**Kick-off: hand-worked KF25 angle vacuum valve**

Our customers run small coating and laboratory vacuum lines. They need a manual right-angle valve to shut off a chamber from its pump, gauge or vent line. We plan 3,000 a year at a works cost of €120 or less.

**Fits**
- Both ports are ISO 2861 KF25. They stand at right angles, 52 mm from centre to face, to suit existing pipework.
- One port faces away from the operator. Supply the clamp for that joint. It must close without tools, and none of its pieces may come loose when it is opened normally.
- From that port's face to the top of the valve, fully open: 175 mm at most.
- Mass with clamp: under 0.8 kg, as it often hangs on the line.

**Vacuum**
- Works down to 1e-8 mbar and up to 1.4 bar above atmosphere.
- Leaks less than 1e-9 mbar·l/s, outwards and across the closed valve.
- When open, at least 230 mm² clear all the way through.
- No grease, zinc or cadmium where the vacuum reaches.
- The body is baked at 150 °C in a jacket. Whatever the hand works stays outside the jacket, at up to 120 °C.

**Use**
- One gloved hand closes it with 40 N at most, and takes it from shut to open in 15 s.
- It stays at any opening when let go.
- It survives a 60 N hand force against either end of travel.
- 10,000 cycles between services. Service is done with the body still in the line.

**Our shop**
We are a turning and TIG-welding shop with small mills. We have no machines for forming tube. The budget covers three casting dies or moulds in all.

The designer's answer:

## What the vacuum and the hand ask for

The brief rules out grease in the vacuum, yet a valve that holds any opening needs a greased drive. So the drive must work in air, behind a moving wall.

The forces are small until someone forces the valve:

- Atmosphere inside a bellows of 35.5 × 22 mm acts on the mean diameter, 28.75 mm: 649 mm² × 0.101 MPa = 66 N towards the seat.
- At 1.4 bar above atmosphere the body pushes the other way: 649 × 0.14 = 91 N.
- Squeezing the seat's O-ring takes about 500 N, an estimate still to be tested.
- A 60 N hand on a 60 mm wheel gives 60 × 0.03 = 1.8 N·m.

## Layout, and what loses

| Choice | Taken | Alternative | Why it loses |
|---|---|---|---|
| Stem seal | Edge-welded bellows, 32 mm shut, 16 mm open | Sliding O-ring | Needs grease at the vacuum's edge and drags air in |
| | | Formed bellows | Moves about a quarter of its length, so 16 mm needs 64 mm; the open valve grows from 156 to 188 mm |
| Drive | Screw and rising wheel | Toggle lever | Holds only at its ends |
| Lift | 16 mm | 24 mm, clear of the side port | Bellows grows 16 mm and lift 8 mm: 180 mm in the same stack |
| Body | Welded stock tube and turned rings | Investment casting | Needs a fourth die |

The 16 mm lift has a price. The seat is 40 mm from the axial face and the open poppet stands at 56 mm. The side bore runs from 41 to 63 mm, so the poppet hangs 7 mm into it. With the 0.73 mm that its O-ring stands proud, it covers 121 of the bore's 384 mm² and leaves 263 mm² clear.

## A screw that stops itself at both ends

An 11 mm trapezoidal thread of 2 mm pitch opens the valve in 8.2 turns: 16 mm of lift and 0.4 mm of end play. A 1 mm pitch would need 16.4 turns, too many for 15 s at a turn a second. The lead angle is atan(2 / (π × 10)) = 3.6°, so the thread holds itself while friction stays above about 0.06.

Closing against 500 + 91 N at a friction of 0.15 takes 591 × 5 × tan(3.6° + 8.8°) = 0.65 N·m, or 22 N at the rim. With slippery grease (0.08), the forced 1.8 N·m becomes 1,800 / (5 × tan 8.4°) ≈ 2,450 N. That load sizes the drive:

- Four M4 bonnet screws, with 220 N more from 1.4 bar inside the bonnet seal: 2,670 / (4 × 8.78) = 76 MPa.
- Nut shoulder on the aluminium bonnet: 2,450 / 55 mm² = 45 MPa.

Shut, the poppet's face meets the seat metal to metal. Open, a bronze bush in the stem meets the underside of the nut. The screw's foot pushes on that bush directly, so a forced wheel pulls on neither poppet nor bellows.

On closing, a needle bearing under the foot keeps most of the torque off the poppet. Two keys on the stem take the rest into slots in the nut's skirt, so the bellows is hardly twisted. Its free length is 26 mm; it stretches 6 mm and compresses 10 mm, which shares the travel both ways.

The air inside the bellows must breathe. Two grooves, 2 × 0.3 mm, under the bonnet let it out and lead test helium in.

## Two rubber seals

The poppet carries a 3.53 mm FKM ring in a dovetail 2.8 mm deep: (3.53 − 2.8) / 3.53 = 21% squeeze, fixed by the metal stop. Two 1 mm holes vent the groove. The bonnet joint has a 1.8 mm ring in a recess 1.35 mm deep, squeezed 25%. FKM stands about 200 °C, above the bake.

## A side port without a pulled collar

A collar pulled from the body tube would put the weld away from the corner, but the shop can't form tube. The side port is instead machined with a saddle that sits on the body, and is welded from inside round its bore. The sockets are also welded from the vacuum side. The seat has a thin rim, butt-welded right through. Neither leaves a crack open to the vacuum.

## One die for the clamp

Wheel, wing nut and clamp use the three tools allowed, so both clamp halves must come from one die. Each has two offset knuckles; turned over, one half interleaves with the other. A swing bolt stays pinned to one lug and keeps its wing nut while that is only slackened.

Even outside the jacket the wing nut may reach 120 °C, where loaded zinc creeps, so it is cast in A380 like the clamp, in a die made for aluminium. Forced to 1 N·m, it pulls the bolt with about 1,000 / (0.2 × 5) = 1,000 N. Over 59 mm² of thread, half the cylinder round its 7.5 mm length, that is 17 MPa in shear, far under the 0.58 × 160 = 93 MPa or so at which A380 yields that way.

## Pieces and processes

| Piece | Material | Process, and what it asks |
|---|---|---|
| Body tube, port tube | 304 | Cut from stock tube; body's side hole milled |
| Side port | 304 | Turned, then saddle and blend milled |
| Seat, 2 KF flanges, body flange, bellows flange | 304 | Turned; seat and body flange finished after welding |
| Poppet | 316L | Turned, keys milled; thin weld lip |
| Bellows | 316L | Stamped diaphragms, edge welded |
| Actuator screw | 17-4PH | Turned; thread relief |
| Drive nut, thrust bush | CuAl10, CuSn12 bronze | Turned, milled |
| Bonnet | 6061-T6 | Turned, drilled, anodised |
| Handwheel, insert | Bakelite, brass C360 | Moulded over the turned insert; draft |
| 2 clamp halves | A380 | Die cast, drilled; draft |
| Wing nut | A380 | Die cast, tapped |
| Swing bolt | 304 | Cold headed, thread rolled |
| Hinge pin | 303 | Turned, knurled |

The bonnet is aluminium for mass: in steel its 21.6 cm³ would add 113 g and take the valve to 809 g.

Bought: two O-rings, AXK0414 bearing with two races, four M4 × 16 cap screws, two M5 × 8 set screws, spring pin and washer.

## Order of assembly

1. Weld seat, port tube and axial flange, then body tube, side port, its flange and the body flange. Finish the sealing faces, leak test, electropolish.
2. Weld the bellows to poppet and bellows flange. Lay the bearing in the stem.
3. Press the nut into the bonnet. Slide the bush over the screw and run the screw in from below, since its foot won't pass the nut. With the screw run down and the bellows pressed short, tighten the bush into the stem.
4. Fit the O-rings, lower the unit into the body and tighten four screws.
5. Fit the wheel and test with helium.
6. Pin the clamp together and shut it round the axial flange.

## Check against the brief

| Target | Verdict |
|---|---|
| KF25 ports, right angle, 52 mm | Met |
| 175 mm open | Met: 156 mm |
| Under 0.8 kg | Met: 696 g |
| 230 mm² clear | Met: 263 mm², at the side port |
| 1e-8 mbar, 1e-9 mbar·l/s | To be tested |
| 1.4 bar above atmosphere | Not met by the clamp once its wing nut is forced, since the crown may yield; the rest to be tested. Body hoop stress is only 0.14 × 39.2 / 3.2 = 1.7 MPa; the bellows decides |
| No grease, zinc or cadmium in vacuum | Met: 304, 316L and FKM only |
| 150 °C bake, 120 °C outside the jacket | To be tested; the wing nut is A380, as zinc would creep at 120 °C |
| 40 N to close | To be tested; 22 N calculated |
| 15 s | To be tested; 8.2 turns |
| Holds any opening | To be tested; the greased thread must keep its friction above 0.06 |
| 60 N at either end | To be tested, above all the groove lips that land on the seat |
| 10,000 cycles | To be tested |
| Service in the line | Met: four screws free the drive, and the 35.5 mm poppet lifts through a 39.2 mm bore |
| Clamp without tools, no loose pieces | Met when the nut is only slackened; it can still be wound right off |
| Three dies or moulds | Met: three |
| €120 | Not costed; stock tube, the shared clamp die, the moulded wheel and the cast wing nut serve it |

Trade-offs I accept, but the last must be mended before release:

- Reversing the wheel takes up about 0.25 turn of end play and thread backlash before the poppet moves.
- Grease must not block the breathing grooves.
- A wing nut forced to 1 N·m may make the clamp's crown yield at its inner edges, so it is tightened only until the joint seats. A gloved hand can't be trusted to stop there on a joint that holds 1.4 bar, so the crown must be deep enough to take 1 N·m without yielding. The model doesn't have that crown: its depth, and the room it leaves for the washer and wing nut, are still to be worked out, and it costs some mass.

design.py (build123d, millimetres) builds the pieces and their assembly, and ends with product, the parts list, where each made piece names the folder of its shop programs. Its other words: bodies: what moves as one, the first standing still; joins: how the copies of a body hold; joints: a tree, each at 0 in the pose drawn; after: joints that move first; holds_by: the pair that keeps a setting, or hand, or load; lifted: off the floor for this move; stops: copies that meet at the end of a range; couples: gears, screws, belts and cables; springs: their two ends; order: each copy with the way it comes from, and how far; show: about six seconds of the product at work; stands: false if it is held, hung or bolted down; mounted: what a wall, door or bench holds; comes_out: pulls right out; slack: loose by nature, but captive; part_of: the larger machine; yearly: how many are made in a year; spec: the ratings, loads, sizes and flows of such a product; lead: screwed in along its way.

FILE: design.py
"""Manual KF25 angle valve, bellows sealed, shut, with a hinged clamp on its axial port."""
from math import asin, degrees, radians, tan

from build123d import *


# Ports: ISO 2861 KF25 socket flanges on 1 x 0.065 inch tube
KF_D, KF_RIM, KF_TAPER, KF_RECESS_D, KF_RECESS = 40, 3, 15, 26.2, 2.5
KF_HUB_D, KF_L, KF_R = 28, 12.7, 0.8
PORT_D, PORT_BORE = 25.4, 22.1
REACH = 52
TUBE_END, WELD_PLAY = 4, 0.1  # a tube ends this far behind its flange's face; play in weld sockets
EDGE = 0.3  # broken edges

# Body; every _Z is measured along the stem from the axial port's face
BODY_D, BODY_BORE = 42.4, 39.2
FLOOR_Z, FLOOR_R = 31, 1.2
FLOOR_T, FLOOR_RIM, GUTTER_R = 3, 4, 1  # a gutter leaves a rim as thin as the tube, for a butt weld right through
SEAT_H, SEAT_D, SOCKET = 9, 33, 2  # raised seat, and the port tube's socket
BLEND_R, SADDLE_L, SADDLE_W, SADDLE_LAND = 4, 31, 28, 0.3
FLANGE_D, FLANGE_Z, FLANGE_T = 57, 72, 5
FLANGE_SOCKET = 1  # shallow, so that the weld lies below the spigot and far from the seal
BOLTS, BOLT_CIRCLE, BOLT_START = 4, 50.8, 45
CAP_D, CAP_L, CAP_HEAD_D, CAP_HEAD, CAP_KEY, CAP_CLEAR, CAP_BORE = 4, 16, 7, 4, 3, 4.5, 8
GASKET_ID, GASKET_CORD, GLAND_D, GLAND_H = 40, 1.8, 44.6, 1.35  # bonnet seal, squeezed 25%, backed by the spigot inside it
VENT_W, VENT_H = 2, 0.3  # leak-test grooves in body flange and bonnet; the bellows breathes through the bonnet's

# Bellows unit
PLATE_T = 4
SPIGOT_H, REGISTER_H = 2.3, 2.6  # centring spigot, and its bore in the body flange
WELL_D, WELL_H, PILOT_D, PILOT_H = 37, 1, 28, 1.5  # the bellows rises into the flange; the bonnet centres in its top
LIP_T, LIP_W = 0.5, 1  # weld lips
BELLOWS_D, BELLOWS_BORE, STROKE = 35.5, 22, 16  # edge-welded bellows
POPPET_T = 6
SEAL_ID, SEAL_CORD = 23.4, 3.53  # seat seal, squeezed 21% when the poppet meets the seat
DOVETAIL_W, DOVETAIL_MOUTH, DOVETAIL_H = 5.5, 3, 2.8
MOUTH_R, DOVETAIL_R, BLEED_D, BLEED_H = 0.25, 0.6, 1, 2.4  # rounded lips and corners; a hole vents each corner
STEM_D, KEY_W, KEY_H, KEY_R = 17.5, 5, 3, 1  # the poppet's hollow stem; two keys on it slide in the nut's skirt
THRUST_D, THRUST_BORE, THRUST_H, RACE_T = 14, 4, 4, 1  # AXK 0414 needle cage between two AS 0414 races
BUSH_D, BUSH_PITCH, BUSH_THREAD, BUSH_NECK = 15, 1, 7, 13.7  # bronze bush, screwed into the stem: the screw's foot lifts it
BUSH_HEAD, BUSH_FLATS = 2, 16  # its head is the stop when open, so a forced wheel doesn't pull on the poppet
END_PLAY, RUN_PLAY, KEY_PLAY = 0.4, 0.1, 0.2  # of the screw along and across the stem, and of the keys

# Drive: ISO 2904 Tr 11 x 2, right-handed and self-locking. Thread, bush, bearing and keys run in air, in MoS2 grease for 200 C
BONNET_T = 10
NUT_D, NUT_PROUD = 18, 4
SKIRT_D, SKIRT_BORE, SKIRT_GAP = 21, 18.8, 1  # the nut's slotted skirt clears the keys' root radii, and ends so far above the open poppet
SHOULDER_T, PRESS = 2, 0.04  # its shoulder takes the closing force, a knurl the torque
SCREW_D, PITCH, FLANK, CREST_GAP, BACKLASH = 11, 2, 15, 0.25, 0.1
THREAD_L, RELIEF_D, RELIEF_L = 37, 8.3, 4
FOOT_D, FOOT_T, NOSE_L = 13.8, 3, 2.8  # the screw's foot lies between bearing and bush, and its nose centres the bearing
JOURNAL_D, JOURNAL_L, SLIP, FLAT_R, FLAT_W = 8.5, 17, 0.04, 3.5, 5  # it bottoms in the wheel; two flats take the set screws

# Handwheel
HUB_Z, HUB_D, HUB_H = 106, 30.5, 19
WHEEL_D, RIM_H, DOME_H, WHEEL_R = 60, 10.5, 4.5, 0.8
FLUTES, FLUTE_D, FLUTE_DEPTH = 8, 14, 3
SET_D, SET_L, SET_KEY, SET_H, SET_ANGLES = 5, 8, 2.5, 5, (0, -90)
HOLLOW_D, HOLLOW_W, HOLLOW_H = 40, 7, 6  # ring cored from the underside
INSERT_D, INSERT_L, INSERT_DEPTH = 20, 20, 16  # knurled brass cup
DRAFT = 1

# KF25 clamp: x runs from the hinge to the lugs, z along the port
CLAMP_D, CLAMP_BORE, CLAMP_W, CLAMP_R = 50.5, 31, 16.5, 0.6
GROOVE_W, GROOVE_D, GROOVE_R = 9.8, 44.5, 1  # ISO 2861 groove: width at the flanges' rim, and root
FLARE, FLARE_SHIFT = 0.6, 3  # its ends are wider by so much a side, to pass over a joint that isn't squeezed yet
HINGE_X, KNUCKLE_R, KNUCKLE_GAP, KNUCKLE_PLAY, HEEL_R = -30.5, 7, 1, 0.45, 2
PIN_D, PIN_L, PIN_GRIP = 4.5, 16, 3.5
LUG_X, LUG_H, LUG_GAP, TOE_W, TOE_H = 40, 11.5, 1.9, 2, 1.3
TAKE_UP = 1  # degrees that each half shuts past a full joint before the lugs meet
PIVOT_X, PIVOT_Y, PIVOT_D, PIVOT_L, PIVOT_WALL = 31.8, 5.8, 3.5, 14, 0.75
SLOT_X, SLOT_W = 24.5, 5.2
SWING_D, SWING_PITCH, SWING_L, SWING_THREAD, SHANK_D = 5, 0.8, 37, 27, 4.5
EYE_D, EYE_T, EYE_BORE = 8, 4.8, 3.7
WASHER_D, WASHER_BORE, WASHER_T = 12, 5.3, 1
BOSS_D, BOSS_TOP_D, BOSS_H = 10.5, 8, 7.5
WING_SPAN, WING_H, WING_GAP, WING_T, WING_R, WING_RIM, WING_DISH = 25, 20, 9, 3.8, 3, 2, 1

PORT_HEIGHT, TILT, ROLL = 25, 2.75, 8.5
CLAMP_TURN, WHEEL_TURN, WING_TURN = 16.5, -47, 30

# Sizes that follow
SOCKET_D = PORT_D + WELD_PLAY
SEAT_Z, BODY_Z, PLATE_Z = FLOOR_Z + SEAT_H, FLOOR_Z + FLOOR_RIM, FLANGE_Z + FLANGE_T
BODY_L, PORT_L = FLANGE_Z + FLANGE_SOCKET - BODY_Z, FLOOR_Z + SOCKET - TUBE_END
BONNET_Z, THRUST_Z = PLATE_Z + PLATE_T, SEAT_Z + POPPET_T
BELLOWS_Z, SCREW_Z, NUT_Z = THRUST_Z, THRUST_Z + THRUST_H, THRUST_Z + STROKE + SKIRT_GAP
BELLOWS_L = PLATE_Z + WELL_H - BELLOWS_Z
BUSH_Z = NUT_Z + KEY_H  # under its head
POPPET_H, STEM_BORE, STEM_THREAD = BUSH_Z - SEAT_Z, THRUST_D + RUN_PLAY, BUSH_THREAD + 2 * BUSH_PITCH
BUSH_BORE, BUSH_L = SCREW_D + RUN_PLAY, BUSH_Z - SCREW_Z - FOOT_T - END_PLAY
NUT_L, SKIRT_L = BONNET_Z + BONNET_T + NUT_PROUD - NUT_Z, KEY_H + BUSH_HEAD + STROKE
SHOULDER_H, KEYWAY_L = SKIRT_L + SHOULDER_T, SKIRT_L - BUSH_HEAD / 2
SCREW_L = HUB_Z + INSERT_DEPTH - SCREW_Z
NECK_H = SCREW_L - JOURNAL_L - THREAD_L - RELIEF_L
FLAT_H = HUB_Z + SET_H - SCREW_Z
SEAL_D = SEAL_ID + SEAL_CORD
BLEEDS = [((DOVETAIL_W + SEAL_D) / 2, 0), ((DOVETAIL_W - SEAL_D) / 2, 0)]
PITCH_D, NUT_BORE = SCREW_D - PITCH / 2, SCREW_D - PITCH
SCREW_ROOT, NUT_ROOT = NUT_BORE - 2 * CREST_GAP, SCREW_D + 2 * CREST_GAP
ROOF, TIP_GAP = KNUCKLE_R + KNUCKLE_GAP, (LUG_X - HINGE_X) * tan(radians(TAKE_UP))
SLANT = degrees(asin((CLAMP_D / 2 - KNUCKLE_R) / -HINGE_X))  # the clamp's back, from knuckle to ring
KF_SLOPE, LEAN = tan(radians(KF_TAPER)), tan(radians(DRAFT))
UP = (Align.CENTER, Align.CENTER, Align.MIN)
DOWN = (Align.CENTER, Align.CENTER, Align.MAX)


def half_section(*corners):
    """A sketch to revolve about z, from (diameter, z) corners."""
    with BuildSketch(Plane.XZ) as sketch:
        Polygon(*[(d / 2, z) for d, z in corners], align=None)
    return sketch.sketch


def rims(part, d):
    """The circular edges of that diameter, lowest first."""
    return part.edges().filter_by(GeomType.CIRCLE).filter_by(lambda e: abs(2 * e.radius - d) < 1e-3).sort_by(Axis.Z)


def sleeve(d, bore, length):
    with BuildPart() as part:
        Cylinder(d / 2, length, align=UP)
        Hole(bore / 2)
    return part.part


def groove_width(d, root):
    """Width at diameter d of the trapezoidal groove that has that root."""
    depth = (d - PITCH_D) * (1 if root > PITCH_D else -1)
    return (PITCH + BACKLASH) / 2 - depth * tan(radians(FLANK))


def thread_turn(root, mouth):
    """One turn of that groove, starting at z = 0 on +x."""
    a, b = groove_width(root, root) / 2, groove_width(mouth, root) / 2
    with BuildPart() as part:
        with BuildLine() as path:
            Helix(PITCH, PITCH, PITCH_D / 2)
        sweep(half_section((root, -a), (mouth, -b), (mouth, b), (root, a)), path.line, is_frenet=True)
    return part.part


def make_kf_flange():
    back = KF_RIM + (KF_D - KF_HUB_D) / 2 * KF_SLOPE
    with BuildPart() as part:
        revolve(half_section((KF_RECESS_D, 0), (KF_D, 0), (KF_D, KF_RIM), (KF_HUB_D, back), (KF_HUB_D, KF_L), (SOCKET_D, KF_L),
                             (SOCKET_D, TUBE_END), (PORT_BORE, TUBE_END), (PORT_BORE, KF_RECESS), (KF_RECESS_D, KF_RECESS)))
        chamfer([*rims(part, KF_D), rims(part, KF_RECESS_D)[0]], EDGE)
        fillet(rims(part, KF_HUB_D)[0], KF_R)
    return part.part


def make_port_tube():
    return sleeve(PORT_D, PORT_BORE, PORT_L)


def make_side_port():
    """Tube along z with its saddle; the body's axis is y."""
    with BuildPart() as part:
        Cylinder(BODY_D / 2 + SADDLE_LAND, 2 * SADDLE_L, rotation=(90, 0, 0))
        Cylinder(PORT_D / 2, REACH - TUBE_END, align=UP)
        fillet(part.edges().filter_by(GeomType.BSPLINE), BLEND_R)
        with BuildSketch():
            SlotOverall(SADDLE_L, SADDLE_W, rotation=90)
        extrude(amount=REACH, mode=Mode.INTERSECT)
        Cylinder(BODY_D / 2, 2 * SADDLE_L, rotation=(90, 0, 0), mode=Mode.SUBTRACT)
        Cylinder(PORT_BORE / 2, REACH, align=UP, mode=Mode.SUBTRACT)
    return part.part


def make_body_tube():
    with BuildPart() as part:
        add(sleeve(BODY_D, BODY_BORE, BODY_L))
        with BuildSketch(Plane.YZ), Locations((0, REACH - BODY_Z)):
            Circle(PORT_BORE / 2)
        extrude(amount=BODY_D, mode=Mode.SUBTRACT)
    return part.part


def make_seat():
    with BuildPart() as part:
        revolve(half_section((SOCKET_D, 0), (BODY_D, 0), (BODY_D, FLOOR_RIM), (SEAT_D, FLOOR_RIM),
                             (SEAT_D, SEAT_H), (PORT_BORE, SEAT_H), (PORT_BORE, SOCKET), (SOCKET_D, SOCKET)))
        with BuildSketch(Plane.XZ), Locations((SEAT_D / 2, FLOOR_T)):
            RectangleRounded((BODY_BORE - SEAT_D) / 2, SEAT_H, GUTTER_R, align=Align.MIN)
        revolve(mode=Mode.SUBTRACT)
        fillet(rims(part, BODY_D)[0], FLOOR_R)
        chamfer([rims(part, SEAT_D)[-1], rims(part, PORT_BORE)[-1]], EDGE)
    return part.part


def make_body_flange():
    socket, gland, register = BODY_D + WELD_PLAY, FLANGE_T - GLAND_H, FLANGE_T - REGISTER_H
    with BuildPart() as part:
        revolve(half_section((socket, 0), (FLANGE_D, 0), (FLANGE_D, FLANGE_T), (GLAND_D, FLANGE_T), (GLAND_D, gland), (GASKET_ID, gland),
                             (GASKET_ID, register), (BODY_BORE, register), (BODY_BORE, FLANGE_SOCKET), (socket, FLANGE_SOCKET)))
        chamfer(rims(part, FLANGE_D), EDGE)
        with PolarLocations(BOLT_CIRCLE / 2, BOLTS, BOLT_START):
            Hole(CAP_D / 2)
        with Locations((0, 0, FLANGE_T)):
            Box(VENT_W, 2 * FLANGE_D, VENT_H, align=DOWN, mode=Mode.SUBTRACT)
    return part.part


def make_bellows_flange():
    spigot, lip = GASKET_ID - SLIP, WELL_H + LIP_T
    with BuildPart() as part:
        revolve(half_section((BELLOWS_BORE, WELL_H), (WELL_D, WELL_H), (WELL_D, -SPIGOT_H), (spigot, -SPIGOT_H), (spigot, 0), (FLANGE_D, 0),
                             (FLANGE_D, PLATE_T), (PILOT_D, PLATE_T), (PILOT_D, PLATE_T - PILOT_H - EDGE), (BELLOWS_BORE + 2 * LIP_W, lip),
                             (BELLOWS_BORE, lip)))
        chamfer([*rims(part, FLANGE_D), rims(part, spigot)[0], rims(part, PILOT_D)[-1]], EDGE)
        with PolarLocations(BOLT_CIRCLE / 2, BOLTS, BOLT_START):
            Hole(CAP_CLEAR / 2)
    return part.part


def make_bellows():
    return sleeve(BELLOWS_D, BELLOWS_BORE, BELLOWS_L)


def dovetail():
    """Section of the seal's groove, run out past the poppet's face."""
    mouth, floor = (DOVETAIL_MOUTH / 2, 0), (DOVETAIL_W / 2, DOVETAIL_H)
    with BuildSketch(Plane.XZ.shift_origin((SEAL_D / 2, 0, 0))) as sketch:
        Polygon((0, -EDGE), (DOVETAIL_W / 2, 0), mouth, floor, (0, DOVETAIL_H), align=None)
        for corner, radius in ((mouth, MOUTH_R), (floor, DOVETAIL_R)):
            fillet(sketch.vertices().sort_by_distance((*corner, 0))[0], radius)
        mirror(about=Plane.YZ)
    return sketch.sketch


def poppet_blank():
    keys, lip = POPPET_H - KEY_H, POPPET_T - LIP_T
    with BuildPart() as part:
        revolve(half_section((0, 0), (BELLOWS_D, 0), (BELLOWS_D, POPPET_T), (STEM_D, POPPET_T), (STEM_D, keys), (SKIRT_D, keys),
                             (SKIRT_D, POPPET_H), (STEM_BORE, POPPET_H), (STEM_BORE, POPPET_T), (0, POPPET_T)))
        chamfer([rims(part, BELLOWS_D)[0], rims(part, SKIRT_D)[-1]], EDGE)
        add(Pos(Z=lip - LIP_W) * sleeve(WELL_D, BELLOWS_D - 2 * LIP_W, LIP_W), mode=Mode.SUBTRACT)
        revolve(dovetail(), mode=Mode.SUBTRACT)
    return part.part


def make_poppet():
    with BuildSketch() as keys:
        Circle(STEM_D / 2)
        Rectangle(2 * SKIRT_D, KEY_W - KEY_PLAY)
        fillet(keys.vertices().sort_by_distance((0, 0, 0))[:4], KEY_R)
    with BuildPart() as part:
        add(poppet_blank())
        with BuildSketch(Plane.XY.offset(POPPET_H)):
            Circle(BELLOWS_D / 2)
            add(keys, mode=Mode.SUBTRACT)
        extrude(amount=-KEY_H, mode=Mode.SUBTRACT)
        with Locations(*BLEEDS):
            Cylinder(BLEED_D / 2, BLEED_H, align=UP, mode=Mode.SUBTRACT)
        with Locations((0, 0, POPPET_H)):
            Hole(BUSH_D / 2, STEM_THREAD)
    return part.part


def bush_blank():
    with BuildPart() as part:
        revolve(half_section((BUSH_BORE, -BUSH_L), (BUSH_NECK, -BUSH_L), (BUSH_NECK, -BUSH_THREAD - BUSH_PITCH), (BUSH_D, -BUSH_THREAD),
                             (BUSH_D, 0), (STEM_D, 0), (STEM_D, BUSH_HEAD), (BUSH_BORE, BUSH_HEAD)))
        chamfer([*rims(part, BUSH_BORE), rims(part, STEM_D)[-1]], EDGE)
    return part.part


def make_thrust_bush():
    with BuildPart() as part:
        add(bush_blank())
        add(Pos(Z=-2 * BUSH_PITCH) * sleeve(STEM_D, BUSH_NECK, 2 * BUSH_PITCH), mode=Mode.SUBTRACT)
        Box(BUSH_FLATS, 2 * STEM_D, 4 * BUSH_L, mode=Mode.INTERSECT)
    return part.part


def screw_blank():
    """The journal passes through the bush and the nut's thread, so the screw goes in from below."""
    nose, journal, shoulder = THRUST_BORE - RUN_PLAY, JOURNAL_D - SLIP, SCREW_L - JOURNAL_L
    with BuildPart() as part:
        revolve(half_section((0, -NOSE_L), (nose, -NOSE_L), (nose, 0), (FOOT_D, 0), (FOOT_D, FOOT_T), (SCREW_D, FOOT_T),
                             (SCREW_D, shoulder - (SCREW_D - journal) / 2), (journal, shoulder), (journal, SCREW_L), (0, SCREW_L)))
        chamfer([rims(part, nose)[0], rims(part, journal)[-1]], EDGE)
    return part.part


def make_actuator_screw():
    turn = thread_turn(SCREW_ROOT, NUT_ROOT)
    with BuildPart() as part:
        add(screw_blank())
        add(Pos(Z=NECK_H) * sleeve(FOOT_D, RELIEF_D, RELIEF_L), mode=Mode.SUBTRACT)
        for z in range(NECK_H + PITCH, SCREW_L - JOURNAL_L, PITCH):
            add(Pos(Z=z + PITCH / 2) * turn, mode=Mode.SUBTRACT)
        for angle in SET_ANGLES:
            with Locations(Rot(Z=angle) * Pos(FLAT_R + JOURNAL_D / 2, 0, FLAT_H)):
                Box(JOURNAL_D, JOURNAL_D, FLAT_W, mode=Mode.SUBTRACT)
    return part.part


def nut_blank():
    seat = NUT_D + PRESS
    with BuildPart() as part:
        revolve(half_section((SKIRT_BORE, 0), (SKIRT_D, 0), (SKIRT_D, SHOULDER_H), (seat, SHOULDER_H), (seat, NUT_L),
                             (NUT_BORE, NUT_L), (NUT_BORE, SKIRT_L), (SKIRT_BORE, SKIRT_L)))
        chamfer([rims(part, seat)[-1], *rims(part, NUT_BORE)], 2 * EDGE)
        chamfer([rims(part, SKIRT_BORE)[0], *rims(part, SKIRT_D)], EDGE)
    return part.part


def make_drive_nut():
    turn = thread_turn(NUT_ROOT, SCREW_ROOT)
    with BuildPart() as part:
        add(nut_blank())
        for z in range(NUT_L - 1, SKIRT_L - 2 * PITCH, -PITCH):
            add(Pos(Z=z) * turn, mode=Mode.SUBTRACT)
        Box(2 * SKIRT_D, KEY_W, KEYWAY_L, align=UP, mode=Mode.SUBTRACT)
    return part.part


def make_bonnet():
    pilot, recess, shoulder = PILOT_D - SLIP, SKIRT_D + KEY_PLAY, NUT_Z + SHOULDER_H - BONNET_Z
    with BuildPart() as part:
        revolve(half_section((recess, -PILOT_H), (pilot, -PILOT_H), (pilot, 0), (FLANGE_D, 0), (FLANGE_D, BONNET_T),
                             (NUT_D, BONNET_T), (NUT_D, shoulder), (recess, shoulder)))
        chamfer([*rims(part, FLANGE_D), rims(part, NUT_D)[0], rims(part, pilot)[0]], EDGE)
        with Locations((0, 0, BONNET_T)), PolarLocations(BOLT_CIRCLE / 2, BOLTS, BOLT_START):
            CounterBoreHole(CAP_CLEAR / 2, CAP_BORE / 2, CAP_HEAD)
        with Locations((0, 0, VENT_H)):
            Box(VENT_W, 2 * FLANGE_D, VENT_H + PILOT_H, align=DOWN, mode=Mode.SUBTRACT)
    return part.part


def set_screw_planes(radius):
    """A plane at that radius on each set screw's axis, facing out, measured from the hub's end."""
    return [Plane(Rot(Z=angle) * Pos(radius, 0, SET_H) * Rot(Y=90)) for angle in SET_ANGLES]


def make_wheel_insert():
    with BuildPart() as part:
        Cylinder(INSERT_D / 2, INSERT_L, align=UP)
        Cylinder(JOURNAL_D / 2, INSERT_DEPTH, align=UP, mode=Mode.SUBTRACT)
        chamfer(rims(part, JOURNAL_D)[0], EDGE)
        with Locations(*set_screw_planes(0)):
            Cylinder(SET_D / 2, INSERT_D, align=UP, mode=Mode.SUBTRACT)
    return part.part


def wheel_form():
    top = HUB_H + RIM_H + DOME_H
    with BuildPart() as part:
        with BuildSketch(Plane.XY.offset(HUB_H)):
            Circle(WHEEL_D / 2)
            with PolarLocations(WHEEL_D / 2 - FLUTE_DEPTH + FLUTE_D / 2, FLUTES):
                Circle(FLUTE_D / 2, mode=Mode.SUBTRACT)
        extrude(amount=RIM_H + 2 * DOME_H, taper=DRAFT)
        crown = (WHEEL_D**2 / 4 + DOME_H**2) / (2 * DOME_H)
        with Locations((0, 0, top - crown)):
            Sphere(crown, rotation=(0, 90, 0), mode=Mode.INTERSECT)
        fillet(part.faces().filter_by(GeomType.SPHERE).edges(), WHEEL_R)
        Cone(HUB_D / 2, HUB_D / 2 + HUB_H * LEAN, HUB_H, align=UP)
        fillet(rims(part, HUB_D), WHEEL_R)
        root = HOLLOW_W - 4 * HOLLOW_H * LEAN
        revolve(half_section((HOLLOW_D - HOLLOW_W, HUB_H), (HOLLOW_D + HOLLOW_W, HUB_H),
                             (HOLLOW_D + root, HUB_H + HOLLOW_H), (HOLLOW_D - root, HUB_H + HOLLOW_H)), mode=Mode.SUBTRACT)
        fillet([*rims(part, HOLLOW_D + root), *rims(part, HOLLOW_D - root)], 2 * WHEEL_R)
    return part.part


def core_pins():
    """The drafted holes through the hub, over the set screws."""
    return [Solid.make_cone(SET_D / 2, SET_D / 2 + WHEEL_D * LEAN / 2, WHEEL_D, plane) for plane in set_screw_planes(JOURNAL_D / 2)]


def make_handwheel():
    with BuildPart() as part:
        add(wheel_form())
        Cylinder(INSERT_D / 2, INSERT_L, align=UP, mode=Mode.SUBTRACT)
        add(core_pins(), mode=Mode.SUBTRACT)
    return part.part


def clamp_outline():
    """Ring, knuckle and lug of one half, seen along the port."""
    normal = Vector(0, 1).rotate(Axis.Z, SLANT)
    knuckle, shoulder = Vector(HINGE_X, 0) + normal * KNUCKLE_R, normal * CLAMP_D / 2
    neck = ((CLAMP_D**2 / 4 - LUG_H**2) ** 0.5, LUG_H)
    heel = (-CLAMP_BORE / 2 - KNUCKLE_R * LEAN, -KNUCKLE_R)
    jaw = ((CLAMP_BORE**2 / 4 - LUG_GAP**2) ** 0.5, LUG_GAP)
    with BuildSketch() as sketch:
        with BuildLine():
            Polyline((-CLAMP_BORE / 2, 0), heel, (HINGE_X, -KNUCKLE_R))
            RadiusArc((HINGE_X, -KNUCKLE_R), knuckle, KNUCKLE_R)
            Line(knuckle, shoulder)
            RadiusArc(shoulder, neck, CLAMP_D / 2)
            Polyline(neck, (LUG_X - TOE_W, LUG_H), (LUG_X - TOE_W * 2 / 3, LUG_H + TOE_H),
                     (LUG_X - (LUG_H + TOE_H) * LEAN, LUG_H + TOE_H), (LUG_X, TIP_GAP), jaw)
            RadiusArc(jaw, (-CLAMP_BORE / 2, 0), -CLAMP_BORE / 2)
        make_face()
        fillet(sketch.vertices().sort_by_distance((*heel, 0))[0], HEEL_R)
    return sketch.sketch


def groove_sweep(width, splay):
    """A groove with 15 degree flanks round half a ring; it splays out through the knuckles, so that they swing clear of the flange."""
    mouth, root = (width / 2 + (KF_D - d) / 2 * KF_SLOPE for d in (PORT_D, GROOVE_D))
    with BuildPart() as part:
        with BuildSketch(Plane.XZ) as profile:
            Polygon((PORT_D / 2, -mouth), (GROOVE_D / 2, -root), (GROOVE_D / 2, root), (PORT_D / 2, mouth), align=None)
            fillet(profile.vertices().group_by(Axis.X)[-1], GROOVE_R)
        revolve(revolution_arc=180)
        extrude(Rot(Y=180) * profile.sketch, 2 * ROOF, dir=(-splay, -1, 0))
    return part.part


def clamp_groove():
    """It bears on the flanges over its middle 90 degrees, and flares from there to both ends."""
    with BuildPart() as part:
        add(groove_sweep(GROOVE_W, KF_SLOPE))
        with Locations((0, -FLARE_SHIFT)):
            add(groove_sweep(GROOVE_W + 2 * FLARE, KF_SLOPE / 2))
    return part.part


def clamp_casting():
    """Drawn from its die along y. Turned over about x, its two knuckles fall between those of its twin."""
    side, layer, top = CLAMP_W / 2, CLAMP_W / 4, CLAMP_D
    with BuildPart() as knuckles:
        taper = 2 * ROOF * LEAN
        inset = KNUCKLE_PLAY / 2 - ROOF * LEAN
        with BuildSketch(Plane.YZ):
            for low, high in ((ROOF * LEAN - side, -layer - inset), (inset, layer - inset)):
                Polygon((-ROOF, low + taper), (ROOF, low), (ROOF, high), (-ROOF, high - taper), align=None)
        extrude(amount=-CLAMP_D)
        extrude(clamp_outline(), CLAMP_W, both=True, mode=Mode.INTERSECT)
    with BuildPart() as part:
        with BuildSketch(Plane.YZ):
            Polygon((0, -side), (top, top * LEAN - side), (top, side - top * LEAN), (0, side), align=None)
        extrude(amount=CLAMP_D, both=True)
        extrude(clamp_outline(), CLAMP_W, both=True, mode=Mode.INTERSECT)
        back = part.edges().filter_by(GeomType.ELLIPSE).group_by(lambda e: e.center().Y)[-1]
        fillet(back, CLAMP_R)
        Box(CLAMP_D, 2 * ROOF, 2 * CLAMP_W, align=(Align.MAX, Align.CENTER, Align.CENTER), mode=Mode.SUBTRACT)
        add(knuckles)
        add(clamp_groove(), mode=Mode.SUBTRACT)
        with BuildSketch(Plane.XZ.offset(-2 * LUG_H)), Locations((LUG_X, 0)):
            SlotOverall(2 * (LUG_X - SLOT_X), SLOT_W + 8 * LUG_H * LEAN)
        extrude(amount=2 * LUG_H + 1, taper=2 * DRAFT, mode=Mode.SUBTRACT)
    return part.part


def make_clamp_half():
    with BuildPart() as part:
        add(clamp_casting())
        with Locations((HINGE_X, 0)):
            Hole(PIN_D / 2)
        with Locations((PIVOT_X, PIVOT_Y)):
            Hole(PIVOT_D / 2)
    return part.part


def make_hinge_pin():
    """Knurled into the lower half's outer knuckle, free in the other three."""
    shank, head = PIN_D - 2 * SLIP, PIN_D + PRESS
    with BuildPart() as part:
        revolve(half_section((0, -PIN_L), (shank, -PIN_L), (shank, -PIN_GRIP - 2 * EDGE), (head, -PIN_GRIP), (head, 0), (0, 0)))
        chamfer([rims(part, shank)[0], rims(part, head)[-1]], EDGE)
    return part.part


def make_swing_bolt():
    with BuildPart() as part:
        Sphere(EYE_D / 2, rotation=(90, 0, 0))
        Box(2 * EYE_D, EYE_T, 2 * EYE_D, mode=Mode.INTERSECT)
        Cylinder(SHANK_D / 2, SWING_L - SWING_THREAD, align=UP)
        with Locations((0, 0, SWING_L)):
            Cylinder(SWING_D / 2, SWING_THREAD, align=DOWN)
        Cylinder(EYE_BORE / 2, EYE_D, rotation=(90, 0, 0), mode=Mode.SUBTRACT)
    return part.part


def wing_casting():
    with BuildSketch(Plane.XZ) as wing:
        with BuildLine():
            foot, tip = (BOSS_D / 2 - WING_DISH, WING_DISH), (WING_SPAN / 2, WING_H)
            Polyline(tip, (WING_GAP / 2, WING_H), (SWING_D / 2 + EDGE, BOSS_H - EDGE), (SWING_D / 2 + EDGE, WING_DISH), foot)
            RadiusArc(foot, tip, -2 * WING_H)
        make_face()
        fillet(wing.vertices().group_by(Axis.Y)[-1], WING_R)
    with BuildSketch(Plane.XZ.offset(WING_T / 2)) as dish:
        brow = WING_H - WING_RIM
        Polygon((0, WING_RIM), (BOSS_TOP_D / 2, WING_RIM), (WING_SPAN / 2 - WING_RIM, brow), (0, brow), align=None)
        fillet(dish.vertices().sort_by(Axis.X)[-1], WING_RIM)
    with BuildPart() as part:
        extrude(wing.sketch, WING_T / 2, dir=(0, -1, 0), taper=3 * DRAFT)
        fillet(part.faces().sort_by(Axis.Y)[0].edges(), CLAMP_R)
        extrude(dish.sketch, -WING_DISH, taper=15 * DRAFT, mode=Mode.SUBTRACT)
        mirror(about=Plane.XZ)
        mirror(about=Plane.YZ)
        Cone(BOSS_D / 2, BOSS_TOP_D / 2, BOSS_H, align=UP)
    return part.part


def make_wing_nut():
    with BuildPart() as part:
        add(wing_casting())
        Hole(SWING_D / 2)
    return part.part


def make_cap_screw():
    with BuildPart() as part:
        Cylinder(CAP_HEAD_D / 2, CAP_HEAD, align=UP)
        Cylinder(CAP_D / 2, CAP_L, align=DOWN)
        chamfer([rims(part, CAP_D)[0], rims(part, CAP_HEAD_D)[-1]], CAP_D / 10)
        with BuildSketch(Plane.XY.offset(CAP_HEAD)):
            RegularPolygon(CAP_KEY / 2, 6, major_radius=False)
        extrude(amount=-0.55 * CAP_HEAD, mode=Mode.SUBTRACT)
    return part.part


def make_set_screw():
    with BuildPart() as part:
        Cylinder(SET_D / 2, SET_L, align=DOWN)
        chamfer(rims(part, SET_D)[0], 2 * EDGE)
        with BuildSketch():
            RegularPolygon(SET_KEY / 2, 6, major_radius=False)
        extrude(amount=-0.6 * SET_D, mode=Mode.SUBTRACT)
    return part.part


def make_o_ring(bore, cord):
    with BuildPart() as part:
        Torus((bore + cord) / 2, cord / 2)  # its free shape; fitted, it is squeezed flat
    return part.part


# The valve's own frame: z along the stem, x along the side port
valve = Pos(Z=PORT_HEIGHT) * Rot(X=TILT - 90) * Rot(Z=180 - ROLL)
side = valve * Pos(Z=REACH) * Plane.YZ.location
side_face = side * Pos(Z=REACH) * Rot(X=180)
keyed = valve * Rot(Z=-BOLT_START)  # jigs set keys and keyways in line with two bonnet screws
wheel = valve * Rot(Z=WHEEL_TURN)
hub = wheel * Pos(Z=HUB_Z)
# With no mating flange in it, the shut clamp is loose but captive on the rim
clamp = valve * Pos(Z=KF_RIM / 2) * Rot(Y=180) * Rot(Z=-ROLL - CLAMP_TURN)
hinge = clamp * Pos(HINGE_X, 0)
lower, upper = (hinge * Rot(Z=angle) * Pos(-HINGE_X, 0) for angle in (TAKE_UP, -TAKE_UP))
pivot = lower * Pos(PIVOT_X, -PIVOT_Y)
bolt = pivot * Rot(Z=-2 * TAKE_UP) * Rot(X=-90)
washer = bolt * Pos(Z=LUG_H - (upper.inverse() * pivot).position.Y)

if __name__ == "__main__":
    kf_flange, clamp_half, cap_screw, set_screw = make_kf_flange(), make_clamp_half(), make_cap_screw(), make_set_screw()
    heads = valve * Pos(Z=BONNET_Z + BONNET_T - CAP_HEAD)
    assembly = Compound(children=[
        valve * Pos(Z=BODY_Z) * make_body_tube(),  # Body tube
        valve * Pos(Z=FLOOR_Z) * make_seat(),  # Valve seat
        valve * Pos(Z=TUBE_END) * make_port_tube(),  # Port tube
        side * make_side_port(),  # Side port
        *[place * kf_flange for place in (valve, side_face)],  # KF flange
        valve * Pos(Z=FLANGE_Z) * make_body_flange(),  # Body flange
        valve * Pos(Z=PLATE_Z - GLAND_H / 2) * make_o_ring(GASKET_ID, GASKET_CORD),  # Bonnet O-ring
        valve * Pos(Z=PLATE_Z) * make_bellows_flange(),  # Bellows flange
        valve * Pos(Z=BELLOWS_Z) * make_bellows(),  # Bellows
        keyed * Pos(Z=SEAT_Z) * make_poppet(),  # Poppet
        valve * Pos(Z=SEAT_Z + DOVETAIL_H / 2) * make_o_ring(SEAL_ID, SEAL_CORD),  # Poppet O-ring
        valve * Pos(Z=THRUST_Z) * sleeve(THRUST_D, THRUST_BORE, THRUST_H - RACE_T),  # Thrust bearing lower race
        valve * Pos(Z=SCREW_Z - RACE_T) * sleeve(THRUST_D, THRUST_BORE, RACE_T),  # Thrust bearing upper race
        wheel * Pos(Z=SCREW_Z) * make_actuator_screw(),  # Actuator screw
        valve * Pos(Z=BUSH_Z) * make_thrust_bush(),  # Thrust bush
        keyed * Pos(Z=NUT_Z) * make_drive_nut(),  # Drive nut
        valve * Pos(Z=BONNET_Z) * make_bonnet(),  # Bonnet
        *[heads * place * cap_screw for place in PolarLocations(BOLT_CIRCLE / 2, BOLTS, BOLT_START)],  # Bonnet screw
        hub * make_handwheel(),  # Handwheel
        hub * make_wheel_insert(),  # Wheel insert
        *[hub * plane.location * set_screw for plane in set_screw_planes(FLAT_R + SET_L)],  # Set screw
        *[place * clamp_half for place in (lower * Rot(X=180), upper)],  # Clamp half
        hinge * Pos(Z=PIN_L / 2) * make_hinge_pin(),  # Hinge pin
        pivot * Pos(Z=-PIVOT_L / 2) * sleeve(PIVOT_D, PIVOT_D - 2 * PIVOT_WALL, PIVOT_L),  # Spring pin
        bolt * make_swing_bolt(),  # Swing bolt
        washer * sleeve(WASHER_D, WASHER_BORE, WASHER_T),  # Washer
        washer * Pos(Z=WASHER_T) * Rot(Z=WING_TURN) * make_wing_nut(),  # Wing nut
    ])


def point(place, z=0):
    return list((place * Pos(Z=z)).position)


def way(place, x=0, y=0, z=1):
    return list((place * Pos(x, y, z)).position - place.position)


def made(folder, material, finish="stainless steel", **more):
    return {"folder": folder, "material": material, "finish": finish, **more}


def thread(male, d, pitch, start, end):
    return [{"male": male, "d": d, "pitch": pitch, "from": [0, 0, start], "to": [0, 0, end]}]


def put(copies, direction, travel):
    return {"put": copies.split(", "), "from": direction, "travel": travel}


OPEN, SLACKEN, NUT_OFF = 360 * STROKE / PITCH, 4 * 360, 25 * 360
SWING_IN, SWING_OUT, SWING_END, JAW_OPEN = -13.5, 180 - CLAMP_TURN - TAKE_UP, 208.5, 168
THRUST = {"bought": "needle thrust bearing AXK0414 with two AS0414 races, 4 x 14 x 4", "material": "bearing steel 100Cr6", "finish": "steel"}
TOP, BOTTOM = way(valve), way(valve, z=-1)
WETTED = ["Body tube-1", "Valve seat-1", "Port tube-1", "Side port-1", "KF flange-1", "KF flange-2", "Body flange-1",
          "Bellows flange-1", "Bellows-1", "Poppet-1", "Poppet O-ring-1", "Bonnet O-ring-1"]

product = {
    "name": "Manual KF25 angle vacuum valve with clamp",
    "yearly": 3000,
    "pieces": {
        "Body tube": made("body_tube", "stainless steel 304"),
        "Valve seat": made("seat", "stainless steel 304"),
        "Port tube": made("port_tube", "stainless steel 304"),
        "Side port": made("side_port", "stainless steel 304"),
        "KF flange": made("kf_flange", "stainless steel 304"),
        "Body flange": made("body_flange", "stainless steel 304"),
        "Bellows flange": made("bellows_flange", "stainless steel 304"),
        "Bellows": made("bellows", "stainless steel 316L"),
        "Poppet": made("poppet", "stainless steel 316L", threads=thread(False, BUSH_D, BUSH_PITCH, POPPET_H, POPPET_H - STEM_THREAD)),
        "Thrust bush": made("thrust_bush", "bronze CuSn12", "bronze", threads=thread(True, BUSH_D, BUSH_PITCH, 0, -BUSH_THREAD - BUSH_PITCH)),
        "Actuator screw": made("actuator_screw", "stainless steel 17-4PH"),
        "Drive nut": made("drive_nut", "bronze CuAl10", "bronze"),
        "Bonnet": made("bonnet", "aluminium 6061-T6", "black anodise"),
        "Handwheel": made("handwheel", "bakelite", "black plastic"),
        "Wheel insert": made("wheel_insert", "brass C360", "brass"),
        "Clamp half": made("clamp_half", "aluminium A380", "aluminium"),
        "Hinge pin": made("hinge_pin", "stainless steel 303"),
        "Swing bolt": made("swing_bolt", "stainless steel 304", threads=thread(True, SWING_D, SWING_PITCH, SWING_L - SWING_THREAD, SWING_L)),
        "Wing nut": made("wing_nut", "aluminium A380", "aluminium", threads=thread(False, SWING_D, SWING_PITCH, 0, BOSS_H)),
        "Bonnet O-ring": {"bought": f"ORING {GASKET_ID}x{GASKET_CORD}", "material": "rubber FKM"},
        "Poppet O-ring": {"bought": f"ORING {SEAL_ID}x{SEAL_CORD}", "material": "rubber FKM"},
        "Thrust bearing lower race": {**THRUST, "grams": 2},
        "Thrust bearing upper race": {**THRUST, "grams": 1},
        "Bonnet screw": {"bought": f"ISO4762 M{CAP_D}x{CAP_L}", "material": "stainless steel 304", "finish": "stainless steel"},
        "Set screw": {"bought": f"ISO4026 M{SET_D}x{SET_L}", "finish": "blackened steel"},  # fitted with threadlocker
        # The spring pin is slit along its length
        "Spring pin": {"bought": f"spring pin ISO 8752 {PIVOT_D} x {PIVOT_L}", "material": "spring steel", "finish": "blackened steel", "grams": 0.7},
        "Washer": {"bought": f"plain washer {WASHER_BORE} x {WASHER_D} x {WASHER_T}", "material": "stainless steel 304", "finish": "stainless steel", "grams": 0.7},
    },
    "bodies": {
        # Races and washer are loose but captive, and go with the piece that they bear on
        "body": ["Body tube-1"],
        "drive": ["Actuator screw-1", "Handwheel-1", "Wheel insert-1", "Set screw-1", "Set screw-2", "Thrust bearing upper race-1"],
        "poppet": ["Poppet-1", "Poppet O-ring-1", "Thrust bearing lower race-1", "Thrust bush-1"],
        "lower half": ["Clamp half-1", "Hinge pin-1", "Spring pin-1"],
        "upper half": ["Clamp half-2"],
        "bolt": ["Swing bolt-1"],
        "wing nut": ["Wing nut-1", "Washer-1"],
    },
    "joins": [
        # TIG under argon: the seat's butt seam right through, and dressed; the saddle, held by a plug in its bore, and the sockets from the vacuum side
        ["Side port-1", "Body tube-1", "weld"], ["Valve seat-1", "Body tube-1", "weld"], ["Body flange-1", "Body tube-1", "weld"],
        ["Port tube-1", "Valve seat-1", "weld"], ["KF flange-1", "Port tube-1", "weld"], ["KF flange-2", "Side port-1", "weld"],
        ["Bellows-1", "Bellows flange-1", "weld"],  # by laser, at its inner rim; its moving end is welded likewise to the poppet's lip
        # Nut, insert and hinge pin are knurled where they grip
        ["Drive nut-1", "Bonnet-1", "press"], ["Handwheel-1", "Wheel insert-1", "overmould"],
        ["Hinge pin-1", "Clamp half-1", "press"], ["Spring pin-1", "Clamp half-1", "press"],
    ],
    "joints": [
        {"name": "lift", "type": "slide", "on": "body", "moves": "poppet", "at": point(valve, NUT_Z), "axis": TOP, "range": [0, STROKE]},
        {"name": "wheel", "type": "hinge", "on": "poppet", "moves": "drive", "at": point(valve, NUT_Z), "axis": TOP, "range": [0, OPEN]},
        # The empty clamp also shifts on the rim, and comes off once its jaw is open
        {"name": "swivel", "type": "hinge", "on": "body", "moves": "lower half", "at": point(clamp), "axis": TOP, "slack": True},
        # The nut's range is that with the bolt in its slot, and the bolt's that with the nut slackened
        {"name": "nut", "type": "screw", "on": "bolt", "moves": "wing nut", "at": point(washer), "axis": way(bolt), "pitch": SWING_PITCH, "range": [0, NUT_OFF], "comes_out": True},
        {"name": "swing", "type": "hinge", "on": "lower half", "moves": "bolt", "at": point(pivot), "axis": TOP, "range": [SWING_IN, SWING_END], "after": {"nut": SLACKEN}, "holds_by": ["Washer-1", "Clamp half-2"], "lifted": True},
        {"name": "jaw", "type": "hinge", "on": "lower half", "moves": "upper half", "at": point(hinge), "axis": BOTTOM, "range": [0, JAW_OPEN], "after": {"nut": SLACKEN, "swing": SWING_OUT}, "holds_by": "hand"},
    ],
    # The screw rises in the fixed nut, and the poppet follows once the end play is taken up
    "couples": [{"follows": "lift", "drive": "wheel", "ratio": PITCH / 360, "between": ["Drive nut-1", "Actuator screw-1"]}],
    "stops": [
        {"joint": "lift", "at": 0, "between": ["Poppet-1", "Valve seat-1"]},
        {"joint": "lift", "at": STROKE, "between": ["Thrust bush-1", "Drive nut-1"]},
        *[{"joint": "jaw", "at": end, "between": ["Clamp half-2", "Clamp half-1"]} for end in (0, JAW_OPEN)],
        {"joint": "swing", "at": SWING_IN, "between": ["Washer-1", "Clamp half-2"]},
        {"joint": "swing", "at": SWING_END, "between": ["Washer-1", "Clamp half-1"]},
        {"joint": "nut", "at": 0, "between": ["Washer-1", "Clamp half-2"]},
    ],
    "springs": [{"copy": "Bellows-1", "from": ["body", point(valve, BELLOWS_Z + BELLOWS_L)], "to": ["poppet", point(valve, BELLOWS_Z)]}],
    "order": [
        {"put": ["Valve seat-1"]}, put("Port tube-1", BOTTOM, 10), put("KF flange-1", BOTTOM, 15), put("Body tube-1", TOP, 15),
        put("Side port-1", way(side), 20), put("KF flange-2", way(side), 15), put("Body flange-1", TOP, 10),
        {"group": "bellows unit", "steps": [
            {"put": ["Poppet-1"]}, put("Bellows-1", TOP, 25), put("Bellows flange-1", TOP, 10),
            put("Thrust bearing lower race-1, Thrust bearing upper race-1", TOP, 40),
            {"group": "bonnet", "steps": [
                {"put": ["Bonnet-1"]}, put("Drive nut-1", BOTTOM, 20),
                {"group": "screw", "steps": [{"put": ["Actuator screw-1"]}, put("Thrust bush-1", TOP, 75)]},
                {**put("@screw", BOTTOM, 62), "lead": PITCH, "at": point(valve)}]},
            # The bush is tightened, with threadlocker, while the screw is run down and the bellows pressed short
            put("@bonnet", TOP, 40), put("Poppet O-ring-1", BOTTOM, 10)]},
        put("Bonnet O-ring-1", TOP, 10), put("@bellows unit", TOP, 45),  # it goes in with the poppet wound back
        put("Bonnet screw-1, Bonnet screw-2, Bonnet screw-3, Bonnet screw-4", TOP, 25),
        {"group": "handwheel", "steps": [{"put": ["Wheel insert-1"]}, put("Handwheel-1", TOP, 30)]},  # moulded round its insert
        put("@handwheel", TOP, 20),
        *[put(f"Set screw-{n}", way(hub * plane.location), 15) for n, plane in enumerate(set_screw_planes(0), 1)],
        # The clamp is pinned together on the bench, then opened and shut round the flange
        put("Clamp half-1", way(clamp, 0, -1, 0), 35), put("Clamp half-2", way(clamp, 0, 1, 0), 35), put("Hinge pin-1", BOTTOM, 20),
        put("Swing bolt-1", way(clamp, 1, 0, 0), 20), put("Spring pin-1", BOTTOM, 20), put("Washer-1", way(bolt), 25), put("Wing nut-1", way(bolt), 25),
    ],
    "show": [
        {"move": {"wheel": OPEN}, "seconds": 2}, {"move": {"wheel": 0}, "seconds": 2},
        {"move": {"nut": SLACKEN}, "seconds": 0.5}, {"move": {"swing": SWING_OUT}, "seconds": 0.4}, {"move": {"jaw": 80}, "seconds": 0.6},
        {"move": {"jaw": 0}, "seconds": 0.6}, {"move": {"swing": 0}, "seconds": 0.4}, {"move": {"nut": 0}, "seconds": 0.5},
    ],
    "stands": False, "mounted": ["KF flange-1", "KF flange-2"], "part_of": "vacuum line",
    "spec": {
        "mates": [["KF flange-1", "KF25 flange", point(valve), BOTTOM], ["KF flange-2", "KF25 flange", point(side_face), way(side)],
                  ["Clamp half-1", "KF25 clamp", point(clamp), BOTTOM]],
        "vacuum": WETTED, "wetted": WETTED, "mbar": 1e-8, "bar": 1.4, "bake_c": 150, "grams": 696,  # the body is baked, not the wheel or wing nut
        "work": [{"drive": "wheel", "by": "hand", "out": "lift", "travel": STROKE, "newtons": 500}],
        "loads": [{"joint": "wheel", "newton_metres": 2}, {"joint": "nut", "newton_metres": 1}, {"in": "Body tube-1", "bar": 1.4}],
        # The bore is the ports'; the open poppet leaves a gap of 15 all round the seat
        "flows": [{"of": "air", "bar": 1.4, "in": point(valve, KF_L), "out": point(side_face, KF_L), "open": {"wheel": OPEN}, "shut": {"wheel": 0}, "bore": 22}],
    },
}
